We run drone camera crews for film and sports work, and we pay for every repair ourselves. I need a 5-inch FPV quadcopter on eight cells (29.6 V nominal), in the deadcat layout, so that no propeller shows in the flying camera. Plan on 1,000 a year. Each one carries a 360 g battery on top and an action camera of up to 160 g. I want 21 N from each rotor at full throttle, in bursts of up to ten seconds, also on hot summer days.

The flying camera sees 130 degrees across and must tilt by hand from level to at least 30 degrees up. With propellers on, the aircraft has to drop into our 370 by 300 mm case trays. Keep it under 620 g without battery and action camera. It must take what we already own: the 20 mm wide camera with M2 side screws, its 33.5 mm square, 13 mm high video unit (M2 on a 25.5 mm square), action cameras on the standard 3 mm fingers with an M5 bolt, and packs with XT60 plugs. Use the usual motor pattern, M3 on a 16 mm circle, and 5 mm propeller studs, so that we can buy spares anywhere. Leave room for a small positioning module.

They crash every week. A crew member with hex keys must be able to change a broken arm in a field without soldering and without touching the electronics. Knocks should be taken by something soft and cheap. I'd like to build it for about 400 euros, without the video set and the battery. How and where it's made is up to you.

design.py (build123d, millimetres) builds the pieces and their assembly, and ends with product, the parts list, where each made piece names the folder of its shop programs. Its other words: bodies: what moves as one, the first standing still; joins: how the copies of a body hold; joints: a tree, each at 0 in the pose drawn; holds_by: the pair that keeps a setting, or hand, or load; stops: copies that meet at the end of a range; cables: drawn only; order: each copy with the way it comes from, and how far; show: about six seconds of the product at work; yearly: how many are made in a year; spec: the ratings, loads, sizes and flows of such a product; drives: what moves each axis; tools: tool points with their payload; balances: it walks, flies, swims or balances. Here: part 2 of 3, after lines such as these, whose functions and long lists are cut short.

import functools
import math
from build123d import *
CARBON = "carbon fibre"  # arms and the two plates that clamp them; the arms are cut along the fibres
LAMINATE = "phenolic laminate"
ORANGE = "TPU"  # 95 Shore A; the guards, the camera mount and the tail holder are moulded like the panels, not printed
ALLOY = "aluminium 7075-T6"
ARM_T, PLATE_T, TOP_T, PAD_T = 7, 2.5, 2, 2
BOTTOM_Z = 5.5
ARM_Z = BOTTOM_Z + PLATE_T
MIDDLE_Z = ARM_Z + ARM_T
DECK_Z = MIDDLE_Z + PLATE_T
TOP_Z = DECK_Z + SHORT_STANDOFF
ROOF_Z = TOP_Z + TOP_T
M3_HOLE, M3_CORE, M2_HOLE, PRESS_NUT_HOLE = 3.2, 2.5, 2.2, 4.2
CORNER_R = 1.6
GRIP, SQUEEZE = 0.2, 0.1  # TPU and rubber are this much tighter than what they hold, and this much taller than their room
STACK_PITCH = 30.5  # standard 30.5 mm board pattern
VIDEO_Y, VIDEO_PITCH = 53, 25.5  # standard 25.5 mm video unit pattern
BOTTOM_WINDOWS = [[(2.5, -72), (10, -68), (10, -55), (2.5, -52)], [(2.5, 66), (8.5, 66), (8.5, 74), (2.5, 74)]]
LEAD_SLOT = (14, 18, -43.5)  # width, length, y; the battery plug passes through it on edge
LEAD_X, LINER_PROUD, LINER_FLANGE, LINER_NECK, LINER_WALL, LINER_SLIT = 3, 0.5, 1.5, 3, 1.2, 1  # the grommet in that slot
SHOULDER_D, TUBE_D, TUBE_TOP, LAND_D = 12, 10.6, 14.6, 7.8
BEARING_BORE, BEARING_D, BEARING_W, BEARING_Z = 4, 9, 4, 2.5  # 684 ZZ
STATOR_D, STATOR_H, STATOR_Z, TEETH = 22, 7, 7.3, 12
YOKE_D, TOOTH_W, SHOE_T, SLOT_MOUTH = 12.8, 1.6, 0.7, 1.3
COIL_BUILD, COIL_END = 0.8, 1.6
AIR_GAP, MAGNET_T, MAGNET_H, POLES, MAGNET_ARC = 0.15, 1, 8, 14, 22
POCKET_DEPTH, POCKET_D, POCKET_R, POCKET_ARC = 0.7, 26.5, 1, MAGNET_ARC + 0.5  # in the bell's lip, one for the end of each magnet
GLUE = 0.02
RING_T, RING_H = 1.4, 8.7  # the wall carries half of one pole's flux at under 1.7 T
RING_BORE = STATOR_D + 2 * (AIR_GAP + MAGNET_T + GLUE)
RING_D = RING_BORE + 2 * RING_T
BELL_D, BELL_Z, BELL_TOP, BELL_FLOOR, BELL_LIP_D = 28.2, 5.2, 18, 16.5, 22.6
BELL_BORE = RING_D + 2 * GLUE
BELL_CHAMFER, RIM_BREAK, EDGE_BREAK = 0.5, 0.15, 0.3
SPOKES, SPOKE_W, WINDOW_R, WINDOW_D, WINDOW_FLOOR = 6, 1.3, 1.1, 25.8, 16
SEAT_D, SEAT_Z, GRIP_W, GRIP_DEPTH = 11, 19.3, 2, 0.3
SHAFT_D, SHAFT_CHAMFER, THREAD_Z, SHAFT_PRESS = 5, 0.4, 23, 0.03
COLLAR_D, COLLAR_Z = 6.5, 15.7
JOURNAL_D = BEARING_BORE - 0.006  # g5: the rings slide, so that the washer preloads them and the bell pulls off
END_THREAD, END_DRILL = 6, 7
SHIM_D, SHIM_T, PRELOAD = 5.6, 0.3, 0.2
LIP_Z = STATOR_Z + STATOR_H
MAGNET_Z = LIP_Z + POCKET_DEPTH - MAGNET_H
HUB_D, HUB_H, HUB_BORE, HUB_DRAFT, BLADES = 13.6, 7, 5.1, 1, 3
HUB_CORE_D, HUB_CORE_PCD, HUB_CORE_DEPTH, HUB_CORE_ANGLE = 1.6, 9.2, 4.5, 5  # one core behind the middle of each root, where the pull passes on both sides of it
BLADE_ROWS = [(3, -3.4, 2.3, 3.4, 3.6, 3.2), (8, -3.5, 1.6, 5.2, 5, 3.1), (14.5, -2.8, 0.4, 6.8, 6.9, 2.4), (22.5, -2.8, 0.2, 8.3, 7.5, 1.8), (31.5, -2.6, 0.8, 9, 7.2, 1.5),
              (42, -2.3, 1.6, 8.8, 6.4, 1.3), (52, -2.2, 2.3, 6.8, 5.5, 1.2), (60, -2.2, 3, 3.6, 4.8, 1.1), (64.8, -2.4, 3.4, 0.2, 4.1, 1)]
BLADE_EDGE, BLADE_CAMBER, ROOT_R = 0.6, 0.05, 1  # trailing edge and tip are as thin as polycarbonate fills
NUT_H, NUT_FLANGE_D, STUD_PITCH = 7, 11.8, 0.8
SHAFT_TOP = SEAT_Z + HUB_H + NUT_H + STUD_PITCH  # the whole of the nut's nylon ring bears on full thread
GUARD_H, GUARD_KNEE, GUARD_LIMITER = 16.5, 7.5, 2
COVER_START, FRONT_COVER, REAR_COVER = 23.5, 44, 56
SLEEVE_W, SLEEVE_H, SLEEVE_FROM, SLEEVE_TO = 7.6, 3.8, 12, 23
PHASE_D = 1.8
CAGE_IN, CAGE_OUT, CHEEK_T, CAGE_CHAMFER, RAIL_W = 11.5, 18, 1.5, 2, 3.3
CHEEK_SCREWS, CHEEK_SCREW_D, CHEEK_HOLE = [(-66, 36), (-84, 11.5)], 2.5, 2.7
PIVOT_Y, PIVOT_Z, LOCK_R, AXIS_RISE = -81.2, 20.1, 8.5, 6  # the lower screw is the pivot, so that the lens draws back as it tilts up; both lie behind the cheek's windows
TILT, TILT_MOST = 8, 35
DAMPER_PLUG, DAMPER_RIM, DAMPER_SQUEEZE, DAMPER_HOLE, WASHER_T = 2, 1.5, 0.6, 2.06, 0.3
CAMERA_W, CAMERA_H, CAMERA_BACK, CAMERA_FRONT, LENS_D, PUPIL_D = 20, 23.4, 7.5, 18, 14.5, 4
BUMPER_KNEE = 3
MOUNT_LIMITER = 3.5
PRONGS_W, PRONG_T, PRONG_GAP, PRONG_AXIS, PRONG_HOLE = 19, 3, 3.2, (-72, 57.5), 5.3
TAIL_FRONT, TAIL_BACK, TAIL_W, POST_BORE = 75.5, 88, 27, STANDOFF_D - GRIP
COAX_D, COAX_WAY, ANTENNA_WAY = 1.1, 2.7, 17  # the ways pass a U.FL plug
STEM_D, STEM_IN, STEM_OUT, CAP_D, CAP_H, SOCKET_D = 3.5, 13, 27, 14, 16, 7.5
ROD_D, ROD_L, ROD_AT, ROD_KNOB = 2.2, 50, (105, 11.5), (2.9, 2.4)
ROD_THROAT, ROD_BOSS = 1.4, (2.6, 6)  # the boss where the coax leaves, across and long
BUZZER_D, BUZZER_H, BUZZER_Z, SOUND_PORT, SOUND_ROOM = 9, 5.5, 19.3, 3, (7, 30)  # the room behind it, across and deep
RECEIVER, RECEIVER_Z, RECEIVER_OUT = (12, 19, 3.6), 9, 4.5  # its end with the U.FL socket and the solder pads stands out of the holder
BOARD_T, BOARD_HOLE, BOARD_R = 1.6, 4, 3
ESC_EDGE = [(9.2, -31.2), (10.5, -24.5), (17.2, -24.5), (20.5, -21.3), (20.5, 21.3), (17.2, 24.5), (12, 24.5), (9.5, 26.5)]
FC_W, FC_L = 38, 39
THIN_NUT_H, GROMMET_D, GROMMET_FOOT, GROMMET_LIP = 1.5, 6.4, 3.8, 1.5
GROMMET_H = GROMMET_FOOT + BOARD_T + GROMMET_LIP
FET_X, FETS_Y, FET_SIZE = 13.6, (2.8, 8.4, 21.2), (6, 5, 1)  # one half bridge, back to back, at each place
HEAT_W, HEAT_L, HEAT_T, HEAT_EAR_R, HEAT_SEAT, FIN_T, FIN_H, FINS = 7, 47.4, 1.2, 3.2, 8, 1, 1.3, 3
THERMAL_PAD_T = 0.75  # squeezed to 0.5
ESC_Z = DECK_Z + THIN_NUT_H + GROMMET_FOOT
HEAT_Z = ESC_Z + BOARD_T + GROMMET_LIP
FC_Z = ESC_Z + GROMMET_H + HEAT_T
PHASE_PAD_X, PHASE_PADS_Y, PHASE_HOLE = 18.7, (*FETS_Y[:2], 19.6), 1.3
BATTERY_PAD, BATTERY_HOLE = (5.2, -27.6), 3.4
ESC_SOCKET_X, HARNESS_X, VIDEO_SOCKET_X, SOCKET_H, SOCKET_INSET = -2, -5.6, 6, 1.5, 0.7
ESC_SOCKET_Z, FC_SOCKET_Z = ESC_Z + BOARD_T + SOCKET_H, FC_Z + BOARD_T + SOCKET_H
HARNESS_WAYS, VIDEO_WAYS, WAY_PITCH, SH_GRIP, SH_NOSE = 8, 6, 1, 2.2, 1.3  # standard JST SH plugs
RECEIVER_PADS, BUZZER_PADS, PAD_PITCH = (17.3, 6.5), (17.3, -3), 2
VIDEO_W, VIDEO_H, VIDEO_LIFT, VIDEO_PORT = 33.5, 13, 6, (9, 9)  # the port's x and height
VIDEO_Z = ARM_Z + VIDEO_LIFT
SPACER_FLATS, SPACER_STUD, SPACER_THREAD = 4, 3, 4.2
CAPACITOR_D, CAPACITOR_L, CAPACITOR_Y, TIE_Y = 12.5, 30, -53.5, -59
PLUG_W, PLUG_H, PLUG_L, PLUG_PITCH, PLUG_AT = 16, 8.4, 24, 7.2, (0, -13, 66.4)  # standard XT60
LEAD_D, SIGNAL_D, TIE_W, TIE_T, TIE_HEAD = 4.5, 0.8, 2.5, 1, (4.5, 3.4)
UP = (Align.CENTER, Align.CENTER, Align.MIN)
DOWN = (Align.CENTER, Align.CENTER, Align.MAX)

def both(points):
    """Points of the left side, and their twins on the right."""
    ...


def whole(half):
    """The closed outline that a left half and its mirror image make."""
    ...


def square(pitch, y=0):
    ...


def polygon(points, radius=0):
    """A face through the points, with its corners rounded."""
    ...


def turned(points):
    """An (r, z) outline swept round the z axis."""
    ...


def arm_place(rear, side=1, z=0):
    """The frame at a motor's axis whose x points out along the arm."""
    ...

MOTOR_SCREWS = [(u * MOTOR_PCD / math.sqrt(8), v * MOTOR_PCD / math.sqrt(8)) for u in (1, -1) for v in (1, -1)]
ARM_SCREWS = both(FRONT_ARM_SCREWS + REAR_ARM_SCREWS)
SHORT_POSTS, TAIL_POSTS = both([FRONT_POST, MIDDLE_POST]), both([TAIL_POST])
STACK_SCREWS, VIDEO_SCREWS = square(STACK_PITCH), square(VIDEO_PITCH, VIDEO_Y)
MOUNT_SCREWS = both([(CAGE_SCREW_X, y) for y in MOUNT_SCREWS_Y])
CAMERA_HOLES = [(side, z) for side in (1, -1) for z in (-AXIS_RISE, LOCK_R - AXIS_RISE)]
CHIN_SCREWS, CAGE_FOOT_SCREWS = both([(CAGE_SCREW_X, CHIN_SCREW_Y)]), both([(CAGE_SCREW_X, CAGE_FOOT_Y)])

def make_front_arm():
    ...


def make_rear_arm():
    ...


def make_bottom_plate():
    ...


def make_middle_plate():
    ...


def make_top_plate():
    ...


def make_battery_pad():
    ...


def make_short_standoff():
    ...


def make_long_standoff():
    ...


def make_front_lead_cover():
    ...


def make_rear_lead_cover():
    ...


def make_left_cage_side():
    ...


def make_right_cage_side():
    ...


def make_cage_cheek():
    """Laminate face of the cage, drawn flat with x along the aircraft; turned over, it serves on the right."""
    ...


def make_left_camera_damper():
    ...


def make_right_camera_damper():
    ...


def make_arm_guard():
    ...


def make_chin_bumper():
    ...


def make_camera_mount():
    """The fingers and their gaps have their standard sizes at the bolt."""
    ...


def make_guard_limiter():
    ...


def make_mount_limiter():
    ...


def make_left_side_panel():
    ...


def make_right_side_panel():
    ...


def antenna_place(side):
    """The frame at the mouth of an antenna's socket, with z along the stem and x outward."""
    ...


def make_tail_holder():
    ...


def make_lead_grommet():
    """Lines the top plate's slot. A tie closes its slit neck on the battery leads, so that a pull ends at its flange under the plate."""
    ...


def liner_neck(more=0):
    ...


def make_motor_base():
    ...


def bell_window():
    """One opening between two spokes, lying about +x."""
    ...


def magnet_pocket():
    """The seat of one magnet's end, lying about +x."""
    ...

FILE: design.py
def make_motor_bell():
    r, bore, lip, hole = BELL_D / 2, BELL_BORE / 2, BELL_LIP_D / 2, SHAFT_D / 2
    with BuildPart() as bell:
        add(turned([(bore + RIM_BREAK, BELL_Z), (r - RIM_BREAK, BELL_Z), (r, BELL_Z + RIM_BREAK), (r, BELL_TOP - BELL_CHAMFER), (r - BELL_CHAMFER, BELL_TOP), (SEAT_D / 2, BELL_TOP),
                    (SEAT_D / 2, SEAT_Z), (hole, SEAT_Z), (hole, BELL_FLOOR), (lip, BELL_FLOOR), (lip, LIP_Z), (bore, LIP_Z), (bore, BELL_Z + RIM_BREAK)]))
        with BuildSketch(Plane.XY.offset(WINDOW_FLOOR)):
            with PolarLocations(0, SPOKES):
                add(bell_window())
        extrude(amount=SEAT_Z - WINDOW_FLOOR, mode=Mode.SUBTRACT)
        # the teeth left between these pockets space the magnets and stop the flux ring
        with BuildSketch(Plane.XY.offset(LIP_Z)):
            with PolarLocations(0, POLES):
                add(magnet_pocket())
        extrude(amount=POCKET_DEPTH, mode=Mode.SUBTRACT)
        # grooves that make the seat bite the propeller
        with BuildSketch(Plane.XY.offset(SEAT_Z - GRIP_DEPTH)):
            with PolarLocations(SEAT_D / 2, SPOKES):
                SlotCenterToCenter(2, GRIP_W)
        extrude(amount=GRIP_DEPTH, mode=Mode.SUBTRACT)
    return bell.part


def make_flux_ring():
    with BuildPart() as ring:
        Cylinder(RING_D / 2, RING_H, align=UP)
        chamfer(ring.edges().group_by(Axis.Z)[-1], EDGE_BREAK)  # leads it into the bell
        Hole(RING_BORE / 2)
    return ring.part


def make_motor_shaft():
    journal, seat, stud = JOURNAL_D / 2, (SHAFT_D + SHAFT_PRESS) / 2, SHAFT_D / 2
    with BuildPart() as shaft:
        add(turned([(0, BEARING_Z), (journal - 0.1, BEARING_Z), (journal, BEARING_Z + 0.1), (journal, COLLAR_Z), (COLLAR_D / 2, COLLAR_Z), (COLLAR_D / 2, BELL_FLOOR), (seat, BELL_FLOOR),
                    (seat, SEAT_Z - 0.3), (stud, SEAT_Z), (stud, SHAFT_TOP - SHAFT_CHAMFER), (stud - SHAFT_CHAMFER, SHAFT_TOP), (0, SHAFT_TOP)]))
        with Locations((0, 0, BEARING_Z)):
            Cylinder(1.5, END_THREAD, align=UP, mode=Mode.SUBTRACT)  # M3 for the end screw
            Cylinder(M3_CORE / 2, END_DRILL, align=UP, mode=Mode.SUBTRACT)
    return shaft.part


def make_magnet():
    inner = STATOR_D / 2 + AIR_GAP
    with BuildPart() as magnet:
        with BuildSketch(Plane.XZ):
            with Locations((inner, 0)):
                Rectangle(MAGNET_T, MAGNET_H, align=(Align.MIN, Align.MIN))
        revolve(axis=Axis.Z, revolution_arc=MAGNET_ARC)
    return magnet.part


def make_stator_core():  # 35 laminations of 0.2 mm drawn as one stack
    with BuildPart() as core:
        with BuildSketch():
            Circle(STATOR_D / 2)
            Circle(STATOR_D / 2 - SHOE_T, mode=Mode.SUBTRACT)
            with PolarLocations(STATOR_D / 2, TEETH, 180 / TEETH):
                Rectangle(4 * SHOE_T, SLOT_MOUTH, mode=Mode.SUBTRACT)
            with PolarLocations((STATOR_D - SHOE_T) / 4, TEETH):
                Rectangle((STATOR_D - SHOE_T) / 2, TOOTH_W)
            Circle(YOKE_D / 2)
            Circle(TUBE_D / 2 + GLUE, mode=Mode.SUBTRACT)
        extrude(amount=STATOR_H)
    return core.part


def make_stator_winding():
    """Twelve coils, and the ring of links and star point under them."""
    inner, outer = YOKE_D / 2 + 0.2, STATOR_D / 2 - SHOE_T - 0.2
    with BuildPart() as coil:
        for radius, build in ((inner, COIL_BUILD), (outer, COIL_BUILD + 0.7)):
            with BuildSketch(Plane.YZ.offset(radius)):
                with Locations((0, STATOR_H / 2)):
                    RectangleRounded(TOOTH_W + 2 * build, STATOR_H + 2 * COIL_END, build + 0.4)
        loft()
        with Locations((0, 0, STATOR_H / 2)):
            Box(STATOR_D, TOOTH_W, STATOR_H, mode=Mode.SUBTRACT)
    with BuildPart() as winding:
        with Locations((0, 0, -COIL_END - 0.5)):
            Cylinder(inner + 2, 1, align=UP)
            Cylinder(inner + 0.4, 1, align=UP, mode=Mode.SUBTRACT)
        with PolarLocations(0, TEETH):
            add(coil.part)
    return winding.part


def make_lead_sleeve():
    with BuildPart() as sleeve:
        with BuildSketch(Plane.YZ):
            with Locations((0, SLEEVE_H / 2)):
                RectangleRounded(SLEEVE_W, SLEEVE_H, 1.5)
                RectangleRounded(SLEEVE_W - 1, SLEEVE_H - 1, 1, mode=Mode.SUBTRACT)
        extrude(amount=SLEEVE_TO - SLEEVE_FROM)
    return sleeve.part


def ring(outer, bore, height):
    with BuildPart() as part:
        Cylinder(outer / 2, height, align=UP)
        Hole(bore / 2)
    return part.part


def make_bearing_inner_ring():
    return ring(5.6, BEARING_BORE, BEARING_W)


def make_bearing_outer_ring():
    return ring(BEARING_D, 5.9, BEARING_W)


def make_shim():
    return ring(SHIM_D, BEARING_BORE + 0.05, SHIM_T)


def make_rubber_washer():
    return ring(SHIM_D, BEARING_BORE, COLLAR_Z - TUBE_TOP - SHIM_T + PRELOAD)


def blade_point(row, along, lift=0):
    """A point of a blade's aerofoil: along runs from 0 at its round nose to 1 at the trailing edge; lift is 1 on its back, -1 on its face, 0 on the camber line."""
    r, y0, z0, y1, z1, thick = row
    chord = math.hypot(y1 - y0, z1 - z0)
    camber = 4 * BLADE_CAMBER * chord * along * (1 - along)
    half = math.sqrt(along) * (1.3 * (thick - BLADE_EDGE / 2) * (1 - along) + BLADE_EDGE / 2)  # thickest at a third of the chord
    return r, y1 + (y0 - y1) * along, z1 + (z0 - z1) * along + (camber + lift * half) * chord / (y1 - y0)


def blade_section(row):
    steps = [k / 4 for k in range(-4, 5)]
    points = [blade_point(row, s * s, math.copysign(1, s)) for s in steps]
    return Wire([Edge.make_spline(points, parameters=steps), Edge.make_line(points[-1], points[0])])


@functools.cache
def make_anticlockwise_propeller():
    with BuildPart() as propeller:
        Cone(HUB_D / 2, HUB_D / 2 - HUB_H * math.tan(math.radians(HUB_DRAFT)), HUB_H, align=UP)
        with PolarLocations(0, BLADES):
            add(Solid.make_loft([blade_section(row) for row in BLADE_ROWS]))
        fillet(propeller.faces().filter_by(GeomType.CONE).edges().filter_by(GeomType.BSPLINE), ROOT_R)
        Hole(HUB_BORE / 2)  # for the standard M5 propeller shaft
        with Locations((0, 0, HUB_H)), PolarLocations(HUB_CORE_PCD / 2, 2 * BLADES, HUB_CORE_ANGLE):
            Cone(HUB_CORE_D / 2 - 0.1, HUB_CORE_D / 2, HUB_CORE_DEPTH, align=DOWN, mode=Mode.SUBTRACT)
    return propeller.part


def make_clockwise_propeller():
    return mirror(make_anticlockwise_propeller(), Plane.XZ)


# ---------------------------------------------------------------- boards and bought electrics


def board(outline):
    with BuildPart() as part:
        with BuildSketch():
            add(outline)
        extrude(amount=BOARD_T)
        with Locations(*STACK_SCREWS):
            Hole(BOARD_HOLE / 2)
    return part.part


def make_speed_controller():
    with BuildPart() as controller:
        add(board(polygon(whole(ESC_EDGE), CORNER_R)))
        with Locations(*both([BATTERY_PAD])):
            Hole(BATTERY_HOLE / 2)
        with Locations(*both([(PHASE_PAD_X, end * y) for y in PHASE_PADS_Y for end in (1, -1)])):
            Hole(PHASE_HOLE / 2)
    return controller.part


def make_flight_controller():
    return board(polygon(whole([(FC_W / 2, -FC_L / 2), (FC_W / 2, FC_L / 2)]), BOARD_R))


def make_heat_sink():
    """Lies along one row of transistors, on two stack screws between the grommets; its ears point outward."""
    screws = [(STACK_PITCH / 2 - FET_X, end * STACK_PITCH / 2) for end in (1, -1)]
    with BuildPart() as sink:
        with BuildSketch() as plan:
            Rectangle(HEAT_W, HEAT_L)
            with Locations(*screws):
                Circle(HEAT_EAR_R)
            fillet([v for v in plan.vertices() if abs(v.X - HEAT_W / 2) < 0.01 and abs(v.Y) < HEAT_L / 2 - 1], CORNER_R)
        extrude(amount=HEAT_T + FIN_H)
        pitch = (HEAT_W - FIN_T) / (FINS - 1)
        with BuildSketch(Plane.XY.offset(HEAT_T)):
            with GridLocations(pitch, 0, FINS - 1, 1):
                Rectangle(pitch - FIN_T, HEAT_L)
            with Locations(*screws):
                Rectangle(2 * HEAT_W, HEAT_SEAT)
        extrude(amount=FIN_H, mode=Mode.SUBTRACT)
        with Locations(*screws):
            Hole(M3_HOLE / 2)
    return sink.part


def make_thermal_pad():
    with BuildPart() as pad:
        Box(*FET_SIZE[:2], THERMAL_PAD_T, align=DOWN)
    return pad.part


def make_grommet():
    r, neck, low, high = GROMMET_D / 2, BOARD_HOLE / 2, GROMMET_FOOT, GROMMET_FOOT + BOARD_T
    with BuildPart() as grommet:
        add(turned([(1.5, 0), (r - 0.6, 0), (r, low - 1), (r, low), (neck, low), (neck, high), (r, high), (r, high + 0.5), (r - 0.6, GROMMET_H), (1.5, GROMMET_H)]))
    return grommet.part


def make_camera():
    """Its origin is on the lens axis, above the pivot, and it looks along -y."""
    w, h = CAMERA_W / 2, CAMERA_H / 2
    bezel = polygon(whole([(w - 5.5, -h), (w, 5.5 - h), (w, h - 5.5), (w - 5.5, h)]), 4)
    with BuildPart() as camera:
        with BuildSketch(Plane.XZ.offset(-CAMERA_BACK)):
            RectangleRounded(CAMERA_W, CAMERA_H, 2.5)
        extrude(amount=CAMERA_BACK + 6)
        with BuildSketch(Plane.XZ):
            Circle(w - 0.5)
        extrude(amount=CAMERA_FRONT - 1)
        with BuildSketch(Plane.XZ.offset(CAMERA_FRONT)):
            add(bezel)
        extrude(amount=-6.5)
        chamfer(camera.edges().group_by(Axis.Y)[0], 0.5)
        with BuildSketch(Plane.XZ.offset(CAMERA_FRONT)):
            add(bezel)
            offset(amount=-1.1)
            Circle(LENS_D / 2 + 0.5, mode=Mode.SUBTRACT)
        extrude(amount=-0.3, mode=Mode.SUBTRACT)
        with BuildSketch(Plane.XZ.offset(CAMERA_FRONT)):
            Circle(LENS_D / 2)
        extrude(amount=-2, mode=Mode.SUBTRACT)
        with Locations(*((side * w, 0, z) for side, z in CAMERA_HOLES)):
            Cylinder(1, 8, rotation=(0, 90, 0), mode=Mode.SUBTRACT)  # M2
    return camera.part


def make_camera_lens():
    r = LENS_D / 2
    with BuildPart() as lens:
        with BuildSketch(Plane.XZ):
            with BuildLine():
                Polyline((r - 1, 1.2), (r - 1, 1.6), (r, 1.6), (r, 0), (0, 0), (0, 3.2))
                TangentArc((0, 3.2), (r - 1, 1.2), tangent=(1, 0))
            make_face()
        revolve(axis=Axis.Z)
        with Locations((0, 0, 2.8)):  # the ring round the pupil
            Cylinder(PUPIL_D / 2 + 0.3, 1, align=UP, mode=Mode.SUBTRACT)
            Cylinder(PUPIL_D / 2, 0.3, align=UP)
    return lens.part


def make_video_unit():
    with BuildPart() as unit:
        with BuildSketch():
            RectangleRounded(VIDEO_W, VIDEO_W, 2)
        extrude(amount=VIDEO_H)
        chamfer(unit.edges().group_by(Axis.Z)[-1], 0.8)
        with Locations((0, 0, VIDEO_H / 2)), GridLocations(VIDEO_W, 2.2, 2, 12):
            Box(2, 1.1, VIDEO_H - 6, mode=Mode.SUBTRACT)  # cooling fins
        with Locations(*square(VIDEO_PITCH)):
            Cylinder(1, 5, align=UP, mode=Mode.SUBTRACT)  # M2
        with Locations((VIDEO_PORT[0], -VIDEO_W / 2, VIDEO_PORT[1])):
            Box(VIDEO_WAYS * WAY_PITCH + 0.6, 2 * SH_NOSE + 0.2, 1.4, mode=Mode.SUBTRACT)  # socket
    return unit.part


def make_harness_plug(ways):
    """Its nose points to -y, into the socket; two cut corners key it."""
    half = ways * WAY_PITCH / 2 + 0.2
    with BuildPart() as plug:
        with BuildSketch(Plane.XZ):
            add(polygon(whole([(half - 0.3, -0.6), (half, -0.3), (half, 0.6)])))
        extrude(amount=SH_NOSE)
        with BuildSketch(Plane.XZ):
            RectangleRounded(2 * half + 1.6, 2, 0.3)
        extrude(amount=-SH_GRIP)
        with BuildSketch(Plane.XZ.offset(SH_NOSE)):
            with GridLocations(WAY_PITCH, 0, ways, 1):
                Circle(SIGNAL_D / 2)
        extrude(amount=-SH_NOSE - SH_GRIP, mode=Mode.SUBTRACT)
    return plug.part


def make_video_spacer():
    """Its M2 stud screws into the video unit."""
    with BuildPart() as spacer:
        with BuildSketch():
            RegularPolygon(SPACER_FLATS / 2, 6, major_radius=False, rotation=30)
        extrude(amount=VIDEO_LIFT)
        Cylinder(1, VIDEO_LIFT + SPACER_STUD, align=UP)
        Cylinder(1, SPACER_THREAD, align=UP, mode=Mode.SUBTRACT)  # M2
    return spacer.part


def make_video_antenna():
    stem, cap, top = STEM_D / 2, CAP_D / 2, STEM_OUT + CAP_H
    with BuildPart() as antenna:
        add(turned([(0, -STEM_IN), (stem - 0.4, -STEM_IN), (stem, 0.4 - STEM_IN), (stem, STEM_OUT - 2.5), (3, STEM_OUT - 2.5), (3.4, STEM_OUT), (cap, STEM_OUT), (cap, STEM_OUT + 3),
                    (cap - 0.25, STEM_OUT + 3.2), (cap, STEM_OUT + 3.4), (cap - 0.5, top), (0, top)]))
        fillet(antenna.edges().group_by(Axis.Z)[-1], 1.5)
    return antenna.part


def make_receiver_antenna():
    with BuildPart() as rod:
        with GridLocations(ROD_L - ROD_KNOB[1], 0, 2, 1):
            Cylinder(ROD_KNOB[0] / 2, ROD_KNOB[1], rotation=(0, 90, 0))
        fillet(rod.edges().filter_by(GeomType.CIRCLE), 0.7)
        Cylinder(ROD_D / 2, ROD_L - ROD_KNOB[1], rotation=(0, 90, 0))
        Cylinder(ROD_BOSS[0] / 2, ROD_BOSS[1], rotation=(90, 0, 0), align=UP)
    return rod.part


def make_receiver():
    with BuildPart() as receiver:
        Box(*RECEIVER, align=UP)
        fillet(receiver.edges().filter_by(Axis.Y).group_by(Axis.Z)[-1], 1)
    return receiver.part


def make_buzzer():
    with BuildPart() as buzzer:
        Cylinder(BUZZER_D / 2, BUZZER_H, align=UP)
        with Locations((0, 0, BUZZER_H)):
            Hole(0.8, 1.5)
    return buzzer.part


def make_capacitor():
    with BuildPart() as can:
        Cylinder(CAPACITOR_D / 2, CAPACITOR_L, rotation=(90, 0, 0))
        fillet(can.edges().filter_by(GeomType.CIRCLE), 0.8)
    return can.part


def make_cable_tie():
    """Drawn tight round the capacitor and the rib between the bottom plate's front windows."""
    r, rib, low = CAPACITOR_D / 2, BOTTOM_WINDOWS[0][0][0], -CAPACITOR_D / 2 - PLATE_T
    touch = math.atan2(low, rib) + math.acos(r / math.hypot(rib, low))
    x, z = r * math.cos(touch), r * math.sin(touch)
    with BuildPart() as tie:
        with BuildSketch(Plane.XZ):
            with BuildLine():
                Polyline((-x, z), (-rib, low), (rib, low), (x, z))
                ThreePointArc((x, z), (0, r), (-x, z))
            loop = make_face()
            offset(amount=TIE_T)
            with Locations((0, r + 1.8)):
                Rectangle(*TIE_HEAD)
            add(loop, mode=Mode.SUBTRACT)
        extrude(amount=TIE_W / 2, both=True)
    return tie.part


def make_lead_tie():
    """Drawn tight round the neck of the lead grommet."""
    with BuildPart() as tie:
        with BuildSketch():
            add(liner_neck(TIE_T - GRIP))
            with Locations((0, -LEAD_D / 2 - LINER_WALL)):
                Rectangle(*TIE_HEAD, align=(Align.CENTER, Align.MAX))
            add(liner_neck(-GRIP), mode=Mode.SUBTRACT)
        extrude(amount=-TIE_W)
    return tie.part


def make_battery_plug():
    """XT60 with its grey sheath; the leads come in at y = 0."""
    w, h, sheath = PLUG_W / 2, PLUG_H / 2, 11
    with BuildPart() as plug:
        with BuildSketch(Plane.XZ):
            RectangleRounded(PLUG_W, PLUG_H, 1.6)
        extrude(amount=-sheath)
        chamfer(plug.edges().group_by(Axis.Y)[0], 1)
        with BuildSketch(Plane.XZ):
            RectangleRounded(PLUG_W - 1.2, PLUG_H - 1.2, 1.2)
        extrude(amount=-sheath - 0.6)
        with BuildSketch(Plane.XZ.offset(-sheath - 0.6)):
            add(polygon([(w, -h), (w, h), (2.4 - w, h), (-w, h - 2.4), (-w, 2.4 - h), (2.4 - w, -h)], 0.6))
        extrude(amount=sheath + 0.6 - PLUG_L)
        with BuildSketch(Plane.XZ.offset(-PLUG_L)):
            add(polygon([(w - 1, 1 - h), (w - 1, h - 1), (2.8 - w, h - 1), (1 - w, h - 2.8), (1 - w, 2.8 - h), (2.8 - w, 1 - h)]))
            with GridLocations(PLUG_PITCH, 0, 2, 1):
                Circle(1.75, mode=Mode.SUBTRACT)
        extrude(amount=7.5, mode=Mode.SUBTRACT)
    return plug.part


# ---------------------------------------------------------------- fasteners


def screw_shank(d, length):
    return turned([(0, 0), (d / 2, 0), (d / 2, 0.12 * d - length), (0.38 * d, -length), (0, -length)])


@functools.cache
def make_button_screw(d, length):
    head, height, key = {2.5: (4.7, 1.4, 1.5), 3: (5.7, 1.65, 2)}[d]
    with BuildPart() as screw:
        with BuildSketch(Plane.XZ):
            with BuildLine():
                Polyline((0.2 * head + 0.2, height), (0, height), (0, 0), (head / 2, 0), (head / 2, 0.25))
                RadiusArc((head / 2, 0.25), (0.2 * head + 0.2, height), -0.55 * head)
            make_face()
        revolve(axis=Axis.Z)
        add(screw_shank(d, length))
        with BuildSketch(Plane.XY.offset(height)):
            RegularPolygon(key / 2, 6, major_radius=False)
        extrude(amount=-0.65 * height, mode=Mode.SUBTRACT)
    return screw.part


@functools.cache
def make_cap_screw(length):
    """M2."""
    with BuildPart() as screw:
        Cylinder(1.9, 2, align=UP)
        chamfer(screw.edges().group_by(Axis.Z)[-1], 0.15)
        add(screw_shank(2, length))
        with BuildSketch(Plane.XY.offset(2)):
            RegularPolygon(0.75, 6, major_radius=False)
        extrude(amount=-1.1, mode=Mode.SUBTRACT)
    return screw.part


def make_sunk_screw(length):
    """M3; its origin is on top of the head."""
    with BuildPart() as screw:
        Cone(1.5, 3.36, 1.86, align=DOWN)
        add(screw_shank(3, length))
        with BuildSketch():
            RegularPolygon(1, 6, major_radius=False)
        extrude(amount=-1.2, mode=Mode.SUBTRACT)
    return screw.part


def nut(d, flats, profile):
    with BuildPart() as part:
        with BuildSketch():
            RegularPolygon(flats / 2, 6, major_radius=False)
        extrude(amount=profile[-1][1])
        add(turned([(d / 2, 0), *profile, (d / 2, profile[-1][1])]), mode=Mode.INTERSECT)
    return part.part


def make_thin_nut():
    return nut(3, 5.5, [(2.7, 0), (3.2, 0.3), (3.2, 1.2), (2.7, THIN_NUT_H)])


def make_lock_nut():
    return nut(3, 5.5, [(2.7, 0), (3.2, 0.3), (3.2, 2.1), (2.6, 2.4), (2.6, 3.5), (2.2, 4)])


def make_propeller_nut():
    with BuildPart() as part:
        add(nut(SHAFT_D, 8, [(4.7, 0), (4.7, 4.8), (3.9, 5.3), (3.9, 6.4), (3.3, NUT_H)]))
        add(turned([(SHAFT_D / 2, 0), (NUT_FLANGE_D / 2, 0), (NUT_FLANGE_D / 2, 0.9), (3.8, 1.7), (SHAFT_D / 2, 1.7)]))
    return part.part


def make_press_nut():
    with BuildPart() as part:
        add(turned([(1.5, -0.9), (PRESS_NUT_HOLE / 2, -0.9), (PRESS_NUT_HOLE / 2, 0), (3.15, 0), (3.15, 1.5), (1.5, 1.5)]))
    return part.part


# ---------------------------------------------------------------- assembly

# name, rear, side, clockwise, where a blade points
ROTORS = [("front left", False, 1, True, 90), ("front right", False, -1, False, 90), ("rear right", True, -1, True, 31), ("rear left", True, 1, False, 30)]
MOTORS = [arm_place(rear, side, MIDDLE_Z) for _, rear, side, _, _ in ROTORS]
FLIP = Rot(180, 0, 0)
CAMERA = Pos(0, PIVOT_Y, PIVOT_Z) * Rot(-TILT, 0, 0) * Pos(Z=AXIS_RISE)
CAMERA_CLAMPS = [CAMERA * Pos(side * (CAGE_IN + DAMPER_PLUG - DAMPER_SQUEEZE), 0, z) * Rot(0, side * 90, 0) for side, z in CAMERA_HOLES]
VIDEO_FRONT, RECEIVER_FRONT = VIDEO_Y - VIDEO_W / 2, TAIL_FRONT - RECEIVER_OUT
HEAT_SINKS = [Pos(FET_X, 0, HEAT_Z), Pos(-FET_X, 0, HEAT_Z) * Rot(Z=180)]
LINER = Pos(0, LEAD_SLOT[2], TOP_Z)
HARNESS_PLUGS = [Pos(ESC_SOCKET_X, ESC_EDGE[-1][1] - SOCKET_INSET, ESC_SOCKET_Z), Pos(HARNESS_X, FC_L / 2 - SOCKET_INSET, FC_SOCKET_Z)]
VIDEO_PLUGS = [Pos(VIDEO_SOCKET_X, FC_L / 2 - SOCKET_INSET, FC_SOCKET_Z), Pos(VIDEO_PORT[0], VIDEO_FRONT, VIDEO_Z + VIDEO_PORT[1]) * Rot(Z=180)]


def arm_copy(rear, side):
    return arm_place(rear, side, ARM_Z) if side > 0 else arm_place(rear, side, MIDDLE_Z) * FLIP


def propeller_places(clockwise):
    return [Pos(motor.position) * Pos(Z=SEAT_Z) * Rot(Z=rotor[4]) for motor, rotor in zip(MOTORS, ROTORS) if rotor[3] == clockwise]


def magnet_places(first):
    """Every other pocket of each bell."""
    return [motor * Pos(Z=MAGNET_Z) * Rot(Z=360 * k / POLES - MAGNET_ARC / 2) for motor in MOTORS for k in range(first, POLES, 2)]


def from_below(points, z):
    return [Pos(x, y, z) * FLIP for x, y in points]


def on(places, shape):
    return [place * shape for place in places]


def on_motors(shape, *heights):
    return [motor * Pos(Z=z) * shape for motor in MOTORS for z in heights or [0]]


def at(points, z):
    return [Pos(x, y, z) for x, y in points]


if __name__ == "__main__":
    bearing_heights = BEARING_Z, TUBE_TOP - BEARING_W
    assembly = Compound(children=[
        Pos(Z=BOTTOM_Z) * make_bottom_plate(),  # Bottom plate-1
        Pos(Z=MIDDLE_Z) * make_middle_plate(),  # Middle plate-1
        Pos(Z=TOP_Z) * make_top_plate(),  # Top plate-1
        Pos(Z=ROOF_Z) * make_battery_pad(),  # Battery pad-1
        *on([arm_copy(False, 1), arm_copy(False, -1)], make_front_arm()),  # Front arm
        *on([arm_copy(True, -1), arm_copy(True, 1)], make_rear_arm()),  # Rear arm
        *on(at(ARM_SCREWS, DECK_Z), make_press_nut()),  # Press nut
        *on(from_below(ARM_SCREWS, BOTTOM_Z), make_button_screw(3, 14)),  # Arm screw
        *on(at(SHORT_POSTS, DECK_Z), make_short_standoff()),  # Short standoff
        *on(at(TAIL_POSTS, ARM_Z), make_long_standoff()),  # Long standoff
        *on(from_below(SHORT_POSTS, BOTTOM_Z), make_button_screw(3, 20)),  # Standoff screw

        *on(from_below(TAIL_POSTS + CAGE_FOOT_SCREWS, BOTTOM_Z) + at(SHORT_POSTS, ROOF_Z), make_button_screw(3, 8)),  # Plate screw
        *on(at(TAIL_POSTS, ROOF_Z), make_button_screw(3, 8)),  # Tail screw
        *on([motor * Pos(-COVER_START - FRONT_COVER) for motor in MOTORS[:2]], make_front_lead_cover()),  # Front lead cover
        *on([motor * Pos(-COVER_START - REAR_COVER) for motor in MOTORS[2:]], make_rear_lead_cover()),  # Rear lead cover
        *on_motors(make_arm_guard(), -MIDDLE_Z),  # Arm guard
        *on([motor * place for motor in MOTORS for place in from_below(MOTOR_SCREWS[:2], -ARM_T)], make_guard_limiter()),  # Guard limiter
        *on([motor * place for motor in MOTORS for place in from_below(MOTOR_SCREWS[:2], -ARM_T - GUARD_LIMITER)], make_button_screw(3, 12)),  # Guard screw
        *on([motor * place for motor in MOTORS for place in from_below(MOTOR_SCREWS[2:], -ARM_T)], make_button_screw(3, 10)),  # Motor screw
        *on_motors(make_motor_base()),  # Motor base
        *on_motors(make_stator_core(), STATOR_Z),  # Stator core
        *on_motors(make_stator_winding(), STATOR_Z),  # Stator winding
        *on([motor * Pos(-SLEEVE_TO) for motor in MOTORS], make_lead_sleeve()),  # Lead sleeve
        *on_motors(make_bearing_outer_ring(), *bearing_heights),  # Bearing outer ring
        *on_motors(make_bearing_inner_ring(), *bearing_heights),  # Bearing inner ring
        *on_motors(make_motor_shaft()),  # Motor shaft
        *on_motors(make_motor_bell()),  # Motor bell
        *on_motors(make_flux_ring(), LIP_Z - RING_H),  # Flux ring
        *on(magnet_places(0), make_magnet()),  # Magnet
        *on(magnet_places(1), make_magnet()),  # Reversed magnet
        *on_motors(make_shim(), TUBE_TOP),  # Shim
        *on_motors(make_rubber_washer(), TUBE_TOP + SHIM_T),  # Rubber washer
        *on([motor * Pos(Z=BEARING_Z) * FLIP for motor in MOTORS], make_button_screw(3, 5)),  # End screw
        *on(propeller_places(True), make_clockwise_propeller()),  # Clockwise propeller
        *on(propeller_places(False), make_anticlockwise_propeller()),  # Anticlockwise propeller
        *on_motors(make_propeller_nut(), SEAT_Z + HUB_H),  # Propeller nut
        *on(from_below(STACK_SCREWS, MIDDLE_Z), make_sunk_screw(25)),  # Stack screw
        *on(at(STACK_SCREWS, DECK_Z), make_thin_nut()),  # Stack nut
        *on(at(STACK_SCREWS, ESC_Z - GROMMET_FOOT) + at(STACK_SCREWS, FC_Z - GROMMET_FOOT), make_grommet()),  # Grommet
        Pos(Z=ESC_Z) * make_speed_controller(),  # Speed controller-1
        *on(HEAT_SINKS, make_heat_sink()),  # Heat sink
        *on([sink * Pos(Y=end * y) for sink in HEAT_SINKS for end in (1, -1) for y in FETS_Y], make_thermal_pad()),  # Thermal pad
        Pos(Z=FC_Z) * make_flight_controller(),  # Flight controller-1
        *on(at(STACK_SCREWS, FC_Z + BOARD_T + GROMMET_LIP), make_lock_nut()),  # Stack lock nut
        Pos(0, CAPACITOR_Y, ARM_Z + CAPACITOR_D / 2) * make_capacitor(),  # Capacitor-1
        Pos(0, TIE_Y, ARM_Z + CAPACITOR_D / 2) * make_cable_tie(),  # Cable tie-1
        Pos(PLUG_AT) * make_battery_plug(),  # Battery plug-1
        LINER * make_lead_grommet(),  # Lead grommet-1
        LINER * Pos(Z=-LINER_WALL) * make_lead_tie(),  # Lead tie-1
        Location() * make_left_cage_side(),  # Left cage side-1
        Location() * make_right_cage_side(),  # Right cage side-1
        *on([Plane.YZ.offset(CAGE_OUT - CHEEK_T).location, Plane.YZ.offset(-CAGE_OUT).location], make_cage_cheek()),  # Cage cheek
        *on([Pos(side * CAGE_OUT, y, z) * Rot(0, side * 90, 0) for side in (1, -1) for y, z in CHEEK_SCREWS], make_button_screw(CHEEK_SCREW_D, 6)),  # Cheek screw
        Location() * make_left_camera_damper(),  # Left camera damper-1
        Location() * make_right_camera_damper(),  # Right camera damper-1
        CAMERA * make_camera(),  # Camera-1
        CAMERA * Pos(Y=2 - CAMERA_FRONT) * Rot(90, 0, 0) * make_camera_lens(),  # Camera lens-1
        *on(CAMERA_CLAMPS, ring(5, M2_HOLE, WASHER_T)),  # Camera washer
        *on([clamp * Pos(Z=WASHER_T) for clamp in CAMERA_CLAMPS], make_cap_screw(6)),  # Camera screw
        Location() * make_chin_bumper(),  # Chin bumper-1
        *on(from_below(CHIN_SCREWS, BUMPER_KNEE), make_button_screw(3, 10)),  # Chin screw
        Location() * make_camera_mount(),  # Camera mount-1
        *on(at(MOUNT_SCREWS, ROOF_Z), make_mount_limiter()),  # Mount limiter
        *on(at(MOUNT_SCREWS, ROOF_Z + MOUNT_LIMITER), make_button_screw(3, 10)),  # Mount screw
        Location() * make_left_side_panel(),  # Left side panel-1
        Location() * make_right_side_panel(),  # Right side panel-1
        Location() * make_tail_holder(),  # Tail holder-1
        *on([antenna_place(1), antenna_place(-1)], make_video_antenna()),  # Video antenna
        Pos(0, *ROD_AT) * make_receiver_antenna(),  # Receiver antenna-1
        Pos(0, TAIL_FRONT, BUZZER_Z) * Rot(-90, 0, 0) * make_buzzer(),  # Buzzer-1
        Pos(0, RECEIVER_FRONT + RECEIVER[1] / 2, RECEIVER_Z) * make_receiver(),  # Receiver-1
        Pos(0, VIDEO_Y, VIDEO_Z) * make_video_unit(),  # Video unit-1
        *on(HARNESS_PLUGS, make_harness_plug(HARNESS_WAYS)),  # Harness plug
        *on(VIDEO_PLUGS, make_harness_plug(VIDEO_WAYS)),  # Video plug
        *on(at(VIDEO_SCREWS, ARM_Z), make_video_spacer()),  # Video spacer
        *on(from_below(VIDEO_SCREWS, BOTTOM_Z), make_cap_screw(6)),  # Video screw
    ])


# ---------------------------------------------------------------- product

ABOVE, BELOW, LEFT, RIGHT, AHEAD, ASTERN = [0, 0, 1], [0, 0, -1], [1, 0, 0], [-1, 0, 0], [0, -1, 0], [0, 1, 0]
PROPELLERS = ["Clockwise propeller-1", "Anticlockwise propeller-1", "Clockwise propeller-2", "Anticlockwise propeller-2"]
ARMS = ["Front arm-1", "Front arm-2", "Rear arm-1", "Rear arm-2"]
COVERS = ["Front lead cover-1", "Front lead cover-2", "Rear lead cover-1", "Rear lead cover-2"]
NUMBERS = range(1, len(ROTORS) + 1)
STATOR = "wound motor stator 2207, 12 slots, 1570 KV, 33.6 V 45 A, with three 20 AWG leads"
MAGNET = "arc magnet N52SH, 8 x 4.5 x 1, nickel plated, {} pole inward"
CAMERA_UNIT = "digital FPV camera, 1/1.3 inch sensor, 20 mm wide"


def copies(name, count, first=1):
    return [f"{name}-{k}" for k in range(first, first + count)]


def share(name, count, motor):
    """The copies that belong to one motor."""
    return copies(name, count, (motor - 1) * count + 1)


def put(names, way=None, travel=30, **more):
    return {"put": [names] if isinstance(names, str) else names, **({"from": list(way), "travel": travel} if way else {}), **more}


def made(folder, material, finish, **more):
    return {"folder": folder, "material": material, "finish": finish, **more}


def bought(name, material, finish, grams, **more):
    return {"bought": name, "material": material, "finish": finish, "grams": grams, **more}


def screw(name, finish="blackened steel"):
    return {"bought": name, "finish": finish}


def tapped(d, pitch, start, end):
    return {"male": False, "d": d, "pitch": pitch, "from": list(start), "to": list(end)}


def magnets(n):
    return [*share("Magnet", POLES // 2, n), *share("Reversed magnet", POLES // 2, n)]


def rotor_body(n):
    return [f"Motor shaft-{n}", f"Motor bell-{n}", f"Flux ring-{n}", *magnets(n), *share("Bearing inner ring", 2, n), f"Shim-{n}", f"Rubber washer-{n}", f"End screw-{n}",
            PROPELLERS[n - 1], f"Propeller nut-{n}"]


def motor_joins(n):
    return [*([ring_, f"Motor base-{n}", "press"] for ring_ in share("Bearing outer ring", 2, n)),  # pressed in with retaining compound
            [f"Stator core-{n}", f"Motor base-{n}", "glue"], [f"Motor shaft-{n}", f"Motor bell-{n}", "press"],
            [f"Flux ring-{n}", f"Motor bell-{n}", "glue"], *([magnet, f"Flux ring-{n}", "glue"] for magnet in magnets(n)),
            *([limiter, f"Arm guard-{n}", "press"] for limiter in share("Guard limiter", 2, n)),
            [COVERS[n - 1], ARMS[n - 1], "glue"]]  # double-sided tape, which peels off to change an arm


def motor_steps(n):
    lower, upper = zip(share("Bearing outer ring", 2, n), share("Bearing inner ring", 2, n))
    return [{"group": f"rotor {n}", "steps": [put(f"Motor bell-{n}"), put(f"Motor shaft-{n}", BELOW), put(f"Flux ring-{n}", BELOW),
                                             put(share("Magnet", POLES // 2, n), BELOW), put(share("Reversed magnet", POLES // 2, n), BELOW),
                                             # once cured, the rotor is spun on the balancer and trimmed to G2.5 with epoxy putty inside the ring's rim; the putty is left undrawn
                                             put(f"Rubber washer-{n}", BELOW), put(f"Shim-{n}", BELOW)]},
            {"group": f"motor {n}", "steps": [put(f"Motor base-{n}"), put(list(lower), BELOW), put(list(upper), ABOVE), put([f"Stator core-{n}", f"Stator winding-{n}", f"Lead sleeve-{n}"], ABOVE),
                                             put(f"@rotor {n}", ABOVE), put(f"End screw-{n}", BELOW)]},
            put(f"@motor {n}", ABOVE), put(share("Motor screw", 2, n), BELOW),
            {"group": f"guard {n}", "steps": [put(f"Arm guard-{n}"), put(share("Guard limiter", 2, n), ABOVE, 15)]}, put(f"@guard {n}", BELOW), put(share("Guard screw", 2, n), BELOW)]


def cable(d, finish, *points):
    """Each point: place and direction, and its body if that is not the frame."""
    return {"d": d, "finish": finish, "through": [[p[2] if len(p) > 2 else "frame", [round(v, 2) for v in p[0]], [round(v, 2) for v in p[1]]] for p in points]}


def seen_from(place, point, way):
    start = (place * Pos(point)).position
    return start, (place * Pos(Vector(point) + Vector(way))).position - start


def phase_lead(rear, side, k):
    """From the winding through sleeve and cover, under the side panel and up into the controller's pad; k counts the three leads from the inside."""
    end, beside = (1 if rear else -1), (k - 1) * PHASE_D
    motor, v = arm_place(rear, side, MIDDLE_Z), -side * end * beside
    on_arm = [((-7.6, v, STATOR_Z - COIL_END - 0.5), (-1, 0, -0.9)), ((-SLEEVE_FROM - 1, v, 2), (-1, 0, -0.1)), ((-SLEEVE_TO, v, 1.6), (-1, 0, 0)),
              ((-COVER_START - (REAR_COVER if rear else FRONT_COVER), v, 1.4), (-1, 0, 0))]
    x, y, rise = (26.6, 22.9, 1.1) if rear else (29, 23, 1.7)
    under = ((21.6 + beside, 14.5, DECK_Z + 1.1), (-0.25, -1, 0)) if k else ((22.8, 22, DECK_Z + 1.2), (-0.85, -0.55, 0.15))
    inside = [((x + 0.62 * beside, y - 0.78 * beside, DECK_Z + rise), (-0.75, -0.62, 0.05)), under, ((PHASE_PAD_X, PHASE_PADS_Y[2 - k], ESC_Z), (-0.4, -0.7 if k else -0.2, 0.7))]
    return cable(PHASE_D, "black silicone", *(seen_from(motor, *p) for p in on_arm), *([(side * a, end * b, c) for a, b, c in p] for p in inside))


def battery_lead(side, finish):
    (x, y), (_, plug_y, plug_z) = BATTERY_PAD, PLUG_AT
    return cable(LEAD_D, finish, ((side * x, y, ESC_Z + BOARD_T + 1), (0, -1, 0)), *(((side * LEAD_X, LEAD_SLOT[2], z), ABOVE) for z in (TOP_Z - LINER_NECK, ROOF_Z)),
                 ((side * LEAD_X, -36.5, 60), (0, 1, 1.05)), ((side * PLUG_PITCH / 2, plug_y, plug_z), ASTERN))


def capacitor_lead(side, finish):
    return cable(1, finish, ((side * 2.5, CAPACITOR_Y + CAPACITOR_L / 2, ARM_Z + CAPACITOR_D / 2), ASTERN), ((side * 3.5, -33.5, DECK_Z + 1.3), (0, 1, 0.6)),
                 ((side * BATTERY_PAD[0], BATTERY_PAD[1], ESC_Z), (0, 1, 0.6)))


def antenna_coax(side):
    return cable(COAX_D, "black plastic", seen_from(antenna_place(side), (0, 0, -STEM_IN), BELOW), seen_from(antenna_place(side), (0, 0, -STEM_IN - 3), BELOW),
                 ((side * 3, TAIL_BACK - 5, 26), AHEAD), ((side * 3, VIDEO_Y + VIDEO_W / 2, 25.6), AHEAD))


def pad_lead(pads, k, finish, *rest):
    """From one of the flight controller's solder holes along its left edge toward the tail."""
    x, y, z = pads[0], pads[1] - k * PAD_PITCH, FC_Z + BOARD_T
    return cable(SIGNAL_D, finish, ((x, y, z), ABOVE), ((x - 4, y + 6, z + 5.5), (-0.4, 1, 0)), *rest)


def receiver_lead(k, finish):
    x = (5, 4, -4, -5)[k]
    return pad_lead(RECEIVER_PADS, k, finish, ((11 - k, 26, 38), (-0.1, 1, -0.1)), ((x + 1, 64, 31), (0, 1, -0.3)), ((x, RECEIVER_FRONT + 1, 24), BELOW),
                    ((x, RECEIVER_FRONT + 1, RECEIVER_Z + RECEIVER[2]), BELOW))


def buzzer_lead(k, finish):
    x = 1.5 - 3 * k
    return pad_lead(BUZZER_PADS, k, finish, ((x + 4, 26, 38), (-0.1, 1, -0.1)), ((x, 66, 30), (0, 1, -0.3)), ((x, 71.8, 23), (0, 0.1, -1)), ((x, TAIL_FRONT, BUZZER_Z), ASTERN))


def plugged_wire(plugs, ways, k, finish, *between):
    """One wire of a harness, from its contact in the nose of one plug to that in the other."""
    x = (k - (ways - 1) / 2) * WAY_PITCH
    leaves = [seen_from(plugs[0], (0, y, 0), ASTERN) for y in (-SH_NOSE, SH_GRIP)]
    enters = [seen_from(plugs[1], (0, y, 0), AHEAD) for y in (SH_GRIP, -SH_NOSE)]
    return cable(SIGNAL_D, finish, *((Vector(point) + Vector(x, 0, 0), way) for point, way in (*leaves, *between, *enters)))


SPIN = 1800

product = {
    "name": "5-inch FPV quadcopter, 8S deadcat",
    "yearly": 1000,
    "pieces": {
        "Bottom plate": made("bottom_plate", CARBON, "#1d1d1f plastic"),
        "Middle plate": made("middle_plate", CARBON, "#1d1d1f plastic"),
        "Top plate": made("top_plate", LAMINATE, "#1d1d1f plastic"),
        "Front arm": made("front_arm", CARBON, "#1d1d1f plastic"),
        "Rear arm": made("rear_arm", CARBON, "#1d1d1f plastic"),
        "Cage cheek": made("cage_cheek", LAMINATE, "#1d1d1f plastic"),
        "Battery pad": made("battery_pad", "rubber", "#77787a rubber"),
        "Short standoff": made("short_standoff", ALLOY, "black anodised"),
        "Long standoff": made("long_standoff", ALLOY, "black anodised"),
        "Left cage side": made("left_cage_side", ALLOY, "black anodised"),
        "Right cage side": made("right_cage_side", ALLOY, "black anodised"),
        "Left camera damper": made("left_camera_damper", "silicone", "black rubber"),
        "Right camera damper": made("right_camera_damper", "silicone", "black rubber"),
        "Lead grommet": made("lead_grommet", "silicone", "black rubber"),
        "Heat sink": made("heat_sink", "aluminium 6061-T6", "black anodised"),
        "Front lead cover": made("front_lead_cover", "PVC", "#333436 plastic"),
        "Rear lead cover": made("rear_lead_cover", "PVC", "#333436 plastic"),
        "Arm guard": made("arm_guard", ORANGE, "#e8681e plastic"),
        "Chin bumper": made("chin_bumper", ORANGE, "#e8681e plastic"),
        "Camera mount": made("camera_mount", ORANGE, "#e8681e plastic"),
        "Left side panel": made("left_side_panel", ORANGE, "#e8681e plastic"),
        "Right side panel": made("right_side_panel", ORANGE, "#e8681e plastic"),
        "Tail holder": made("tail_holder", ORANGE, "#e8681e plastic"),
        "Motor base": made("motor_base", ALLOY, "black anodised"),
        "Motor bell": made("motor_bell", ALLOY, "black anodised"),
        "Flux ring": made("flux_ring", "mild steel S235", "nickel"),
        "Motor shaft": made("motor_shaft", "stainless steel 420", "stainless steel"),
        "Clockwise propeller": made("clockwise_propeller", "PC", "clear #56595e"),
        "Anticlockwise propeller": made("anticlockwise_propeller", "PC", "clear #56595e"),
        "Speed controller": made("speed_controller", "FR4", "black plastic"),
        "Flight controller": made("flight_controller", "FR4", "black plastic"),
        "Stator core": bought(STATOR, "silicon steel", "dark grey paint", 8),
        "Stator winding": bought(STATOR, "copper", "copper", 6.5),
        "Lead sleeve": bought(STATOR, "polyolefin heat-shrink", "#333436 plastic", 0.2),
        "Magnet": bought(MAGNET.format("north"), "NdFeB", "nickel", 0.27),
        "Reversed magnet": bought(MAGNET.format("south"), "NdFeB", "nickel", 0.27),
        "Bearing outer ring": {"bought": "BEARING 684"},  # one shielded bearing, drawn as its two rings without the balls that carry one in the other
        "Bearing inner ring": {"bought": "BEARING 684"},
        "Shim": bought("shim ring 4 x 5.6 x 0.3", "brass", "brass", 0.03),
        "Rubber washer": bought("rubber washer 4 x 5.6 x 1", "rubber NBR", "black rubber", 0.02),
        "Propeller nut": bought("flanged nylon-insert lock nut M5", "steel", "blackened steel", 2.2, threads=[tapped(SHAFT_D, STUD_PITCH, (0, 0, 0), (0, 0, NUT_H))]),
        "Guard limiter": bought("compression limiter sleeve 3.2 x 4.5 x 2", "steel", "zinc steel", 0.12),
        "Mount limiter": bought("compression limiter sleeve 3.2 x 4.5 x 3.5", "steel", "zinc steel", 0.22),
        "Thermal pad": bought("thermal gap pad 6 x 5 x 0.75, 6 W/mK, adhesive on one face", "silicone", "grey rubber", 0.07),
        "Grommet": bought("silicone damping grommet M3 for a 4 mm board hole", "silicone", "#e8b81e rubber", 0.13),
        "Camera": bought(CAMERA_UNIT, "aluminium and plastic", "#3a3635 plastic", 15,
                         threads=[tapped(2, 0.4, (side * CAMERA_W / 2, 0, z), (side * (CAMERA_W / 2 - 4), 0, z)) for side, z in CAMERA_HOLES]),
        "Camera lens": bought(CAMERA_UNIT, "glass", "#0b0e0d plastic", 1),
        "Video unit": bought("digital video transmitter unit 5.8 GHz, 7.4 to 26.4 V, 10 W", "aluminium", "#55524f paint", 16,
                             threads=[tapped(2, 0.4, (x, y, 0), (x, y, 5)) for x, y in square(VIDEO_PITCH)]),
        "Video spacer": bought("male-female hexagon standoff M2 x 6 + 3, 4 across flats", "aluminium", "black anodised", 0.22,
                               threads=[tapped(2, 0.4, (0, 0, 0), (0, 0, SPACER_THREAD)), {**tapped(2, 0.4, (0, 0, VIDEO_LIFT), (0, 0, VIDEO_LIFT + SPACER_STUD)), "male": True}]),
        "Video antenna": bought("5.8 GHz video antenna with coaxial lead and a TPE stem", "TPE", "#262628 plastic", 2.5),
        "Receiver": bought("2.4 GHz radio receiver module in heat-shrink, 5 V 0.1 A", "FR4", "black plastic", 1),
        "Receiver antenna": bought("2.4 GHz T antenna with coaxial lead, in a TPE sleeve", "TPE", "black plastic", 0.8),
        "Buzzer": bought("active buzzer 5 V 30 mA, 9 x 5.5", "plastic", "black plastic", 0.8),
        "Capacitor": bought("low-ESR electrolytic capacitor 680 uF 50 V, 12.5 x 30", "aluminium", "black plastic", 5.5),
        "Cable tie": bought("cable tie 2.5 x 100", "PA6", "black plastic", 0.2),
        "Lead tie": bought("cable tie 2.5 x 100", "PA6", "black plastic", 0.2),
        "Battery plug": bought("XT60H battery plug, male, 60 A, with sheath", "PA6", "#9a9a9c plastic", 5),
        "Harness plug": bought("JST SH plug, 8 ways, crimped on its harness", "PA6", "white plastic", 0.1),
        "Video plug": bought("JST SH plug, 6 ways, crimped on its harness", "PA6", "white plastic", 0.08),
        "Press nut": {"bought": "CLINCH M3", "finish": "blackened steel"},
        "Stack nut": {"bought": "ISO4035 M3"},
        "Stack lock nut": {"bought": "ISO10511 M3"},
        # Screws that run in metal are set with medium thread lock; the camera's carry a nylon patch, so that they can be eased
        "Arm screw": screw("ISO7380 M3x14"),
        "Standoff screw": screw("ISO7380 M3x20"),
        "Stack screw": screw("ISO10642 M3x25"),
        "Plate screw": screw("ISO7380 M3x8"),
        "Guard screw": screw("ISO7380 M3x12"),
        "Motor screw": screw("ISO7380 M3x10"),
        "Chin screw": screw("ISO7380 M3x10"),
        "End screw": screw("ISO7380 M3x5"),
        "Cheek screw": screw("ISO7380 M2.5x6"),
        "Video screw": screw("ISO4762 M2x6"),
        "Tail screw": screw("ISO7380 M3x8", "stainless steel"),
        "Mount screw": screw("ISO7380 M3x10", "stainless steel"),
        "Camera screw": screw("ISO4762 M2x6", "stainless steel"),
        "Camera washer": {"bought": "ISO7089 M2", "finish": "stainless steel"},
    },
    "bodies": {"frame": ["Bottom plate-1"], **{f"{ROTORS[n - 1][0]} rotor": rotor_body(n) for n in NUMBERS}, "camera": ["Camera-1", "Camera lens-1", *copies("Camera screw", 4), *copies("Camera washer", 4)]},
    "joins": [
        *([nut_, "Middle plate-1", "press"] for nut_ in copies("Press nut", 8)),
        *(join for n in NUMBERS for join in motor_joins(n)),
        *([held, "Tail holder-1", "press"] for held in (*copies("Long standoff", 2), *copies("Video antenna", 2), "Buzzer-1", "Receiver-1")),
        ["Receiver antenna-1", "Tail holder-1", "snap"],
        *([f"{side} side panel-1", post, "press"] for k, side in ((1, "Left"), (2, "Right")) for post in (f"Short standoff-{k}", f"Short standoff-{k + 2}", f"Long standoff-{k}")),
        *([f"{side} camera damper-1", f"{side} cage side-1", "press"] for side in ("Left", "Right")),
        *([limiter, "Camera mount-1", "press"] for limiter in copies("Mount limiter", 4)),
        *([pad, f"Heat sink-{n}", "glue"] for n in (1, 2) for pad in share("Thermal pad", 2 * len(FETS_Y), n)),
        ["Lead grommet-1", "Top plate-1", "press"],
        ["Lead tie-1", "Lead grommet-1", "tie"],
        ["Battery pad-1", "Top plate-1", "glue"],  # self-adhesive backing
        ["Cable tie-1", "Capacitor-1", "tie"],
        ["Cable tie-1", "Bottom plate-1", "tie"],
    ],
    "joints": [
        *({"name": name, "type": "hinge", "on": "frame", "moves": f"{name} rotor", "at": list(motor.position), "axis": ABOVE} for (name, *_), motor in zip(ROTORS, MOTORS)),
        {"name": "camera tilt", "type": "hinge", "on": "frame", "moves": "camera", "at": [0, PIVOT_Y, PIVOT_Z], "axis": RIGHT, "range": [-TILT, TILT_MOST - TILT],
         "holds_by": ["Left camera damper-1", "Camera washer-2"]},
    ],
    "stops": [{"joint": "camera tilt", "at": end, "between": ["Camera screw-2", "Left camera damper-1"]} for end in (-TILT, TILT_MOST - TILT)],
    # 6.1 mN m/A: 0.2 N m at 33 A and 0.27 at 45 A; 34,000 rpm with the propeller on
    "drives": [{"joint": ROTORS[n - 1][0], "by": [f"Stator core-{n}", f"Flux ring-{n}"], "rated": 0.2, "peak": 0.27, "speed": 204000, "brake": False} for n in NUMBERS],
    "tools": [{"on": "Battery pad-1", "at": [0, 15, ROOF_Z + PAD_T], "payload_kg": 0.36}, {"on": "Camera mount-1", "at": [0, *PRONG_AXIS], "payload_kg": 0.16}],
    "balances": True,  # it flies
    # Battery rail: 8S pack, 29.6 V (33.6 V full), through the XT60 plug and two 12 AWG leads; about 9 A in hover, and 160 A for seconds at full throttle.
    #   The plug bears 60 A without a break and 180 A in bursts; all four motors at their rated 33 A empty the pack in 42 s. The capacitor and a TVS lie across the rail.
    #   As on all such aircraft there is no fuse: the flight controller watches voltage and current, and sounds the buzzer. The pilot brings pack and straps.
    #   Each motor: one three-phase bridge of the speed controller, three 20 AWG leads, 45 A peak; position from back-EMF, so no encoder and no brake.
    #   Speed controller: 60 V transistors, its own 10 V 0.2 A gate rail and 3.3 V 0.1 A logic rail; its shunts report the current.
    #     At 4 x 33 A it loses about 22 W, and with its two heat sinks warms by about 45 K until the pack is empty.
    #   Flight controller: battery, ground, four throttle lines, current and telemetry through the eight-wire harness.
    # 12 V 1 A from the flight controller: video unit (0.85 A) by five wires in six-way plugs; the video unit feeds the camera through the coaxial bundle.
    # 5 V 0.5 A from the flight controller: receiver (four wires), buzzer (two wires, switched on the low side), and the 3.3 V 0.3 A rail of processor, gyro and barometer.
    # Stop: the transmitter's arming switch, or loss of the link, ends the throttle signals; the plug is the only isolator.
    # The coaxial leads end in U.FL and flat plugs, which are left undrawn
    "cables": [
        battery_lead(1, "red silicone"), battery_lead(-1, "black silicone"),
        capacitor_lead(1, "red silicone"), capacitor_lead(-1, "black silicone"),
        *(phase_lead(rear, side, k) for _, rear, side, _, _ in ROTORS for k in range(3)),
        *(plugged_wire(HARNESS_PLUGS, HARNESS_WAYS, 7 - k, f"{colour} silicone", (((HARNESS_X + ESC_SOCKET_X) / 2, 32.5, (ESC_SOCKET_Z + FC_SOCKET_Z) / 2), ABOVE))
          for k, colour in enumerate(("red", "black", "white", "yellow", "green", "blue", "orange", "grey"))),
        *(plugged_wire(VIDEO_PLUGS, VIDEO_WAYS, 5 - k, f"{colour} silicone") for k, colour in enumerate(("red", "black", "white", "grey", "brown"))),
        *(receiver_lead(k, f"{colour} silicone") for k, colour in enumerate(("black", "red", "white", "yellow"))),
        buzzer_lead(0, "red silicone"), buzzer_lead(1, "black silicone"),
        cable(2.2, "black plastic", (*seen_from(CAMERA, (-4, CAMERA_BACK, 3), ASTERN), "camera"), ((-9, -56, 27), (-0.1, 1, 0.1)), ((-9.6, -34, 34.5), (0, 1, 0.35)), ((-7, -15, 38.4), ASTERN),
              ((-5, 24, 38.4), (0, 1, -0.1)), ((-5, VIDEO_FRONT + 10, VIDEO_Z + VIDEO_H), (0, 1, -0.8))),
        antenna_coax(1), antenna_coax(-1),
        cable(COAX_D, "black plastic", *(((0, RECEIVER_FRONT + y, RECEIVER_Z + RECEIVER[2] + COAX_D / 2), ASTERN) for y in (2, RECEIVER[1])), ((0, ROD_AT[0] - ROD_BOSS[1], ROD_AT[1]), ASTERN)),
    ],
    "order": [
        # the four standoff screws stand in the bottom plate, their heads on the bench, as pilots for the arms and the middle plate; the roots clock each other
        put("Bottom plate-1"), put(copies("Standoff screw", 4), BELOW), *(put(name, ABOVE) for name in ARMS),
        {"group": "middle plate", "steps": [put("Middle plate-1"), put(copies("Press nut", 8), ABOVE), put(copies("Stack screw", 4), BELOW), put(copies("Stack nut", 4), ABOVE)]},
        put("@middle plate", ABOVE), put(copies("Short standoff", 4), ABOVE), put(copies("Arm screw", 8), BELOW), put(copies("Long standoff", 2), ABOVE), put(copies("Plate screw", 2), BELOW),
        *(step for n in NUMBERS for step in motor_steps(n)),
        {"group": "speed controller", "steps": [put("Speed controller-1"), put(copies("Grommet", 4), ABOVE, 10)]}, put("@speed controller", ABOVE),
        # the motor leads, the capacitor and the plug's two leads are soldered to the speed controller here
        put("Capacitor-1", ABOVE), put("Cable tie-1", in_place="tied"), put("Battery plug-1", ABOVE), put(COVERS, ABOVE),
        *(step for n in (1, 2) for step in ({"group": f"heat sink {n}", "steps": [put(f"Heat sink-{n}"), put(share("Thermal pad", 2 * len(FETS_Y), n), BELOW, 5)]}, put(f"@heat sink {n}", ABOVE, 20))),
        {"group": "flight controller", "steps": [put("Flight controller-1"), put(copies("Grommet", 4, 5), ABOVE, 10)]}, put("@flight controller", ABOVE, 20), put(copies("Stack lock nut", 4), ABOVE, 15),
        put([*copies("Harness plug", 2), "Video plug-1"], ASTERN, 5),
        {"group": "video unit", "steps": [put("Video unit-1"), put(copies("Video spacer", 4), BELOW, 10)]}, put("@video unit", ABOVE), put(copies("Video screw", 4), BELOW), put("Video plug-2", AHEAD, 5),
        # on the bench, the T antenna's lead is fed through the holder, the receiver is pushed in under it, and the U.FL plug is pressed onto the end that stands out
        {"group": "tail", "steps": [put("Tail holder-1"), put("Receiver antenna-1", ASTERN), put("Receiver-1", AHEAD), put("Buzzer-1", AHEAD),
                                    *(put(f"Video antenna-{k}", seen_from(antenna_place(side), (0, 0, 0), ABOVE)[1]) for k, side in ((1, 1), (2, -1)))]},
        put("@tail", ABOVE, 40), put("Left side panel-1", ABOVE, 40), put("Right side panel-1", ABOVE, 40),
        {"group": "camera cage", "steps": [put(["Camera-1", "Camera lens-1"]), put("Left camera damper-1", LEFT), put("Right camera damper-1", RIGHT),
                                           put(copies("Camera washer", 2), LEFT), put(copies("Camera screw", 2), LEFT), put(copies("Camera washer", 2, 3), RIGHT), put(copies("Camera screw", 2, 3), RIGHT),
                                           put("Left cage side-1", LEFT), put("Right cage side-1", RIGHT)]},
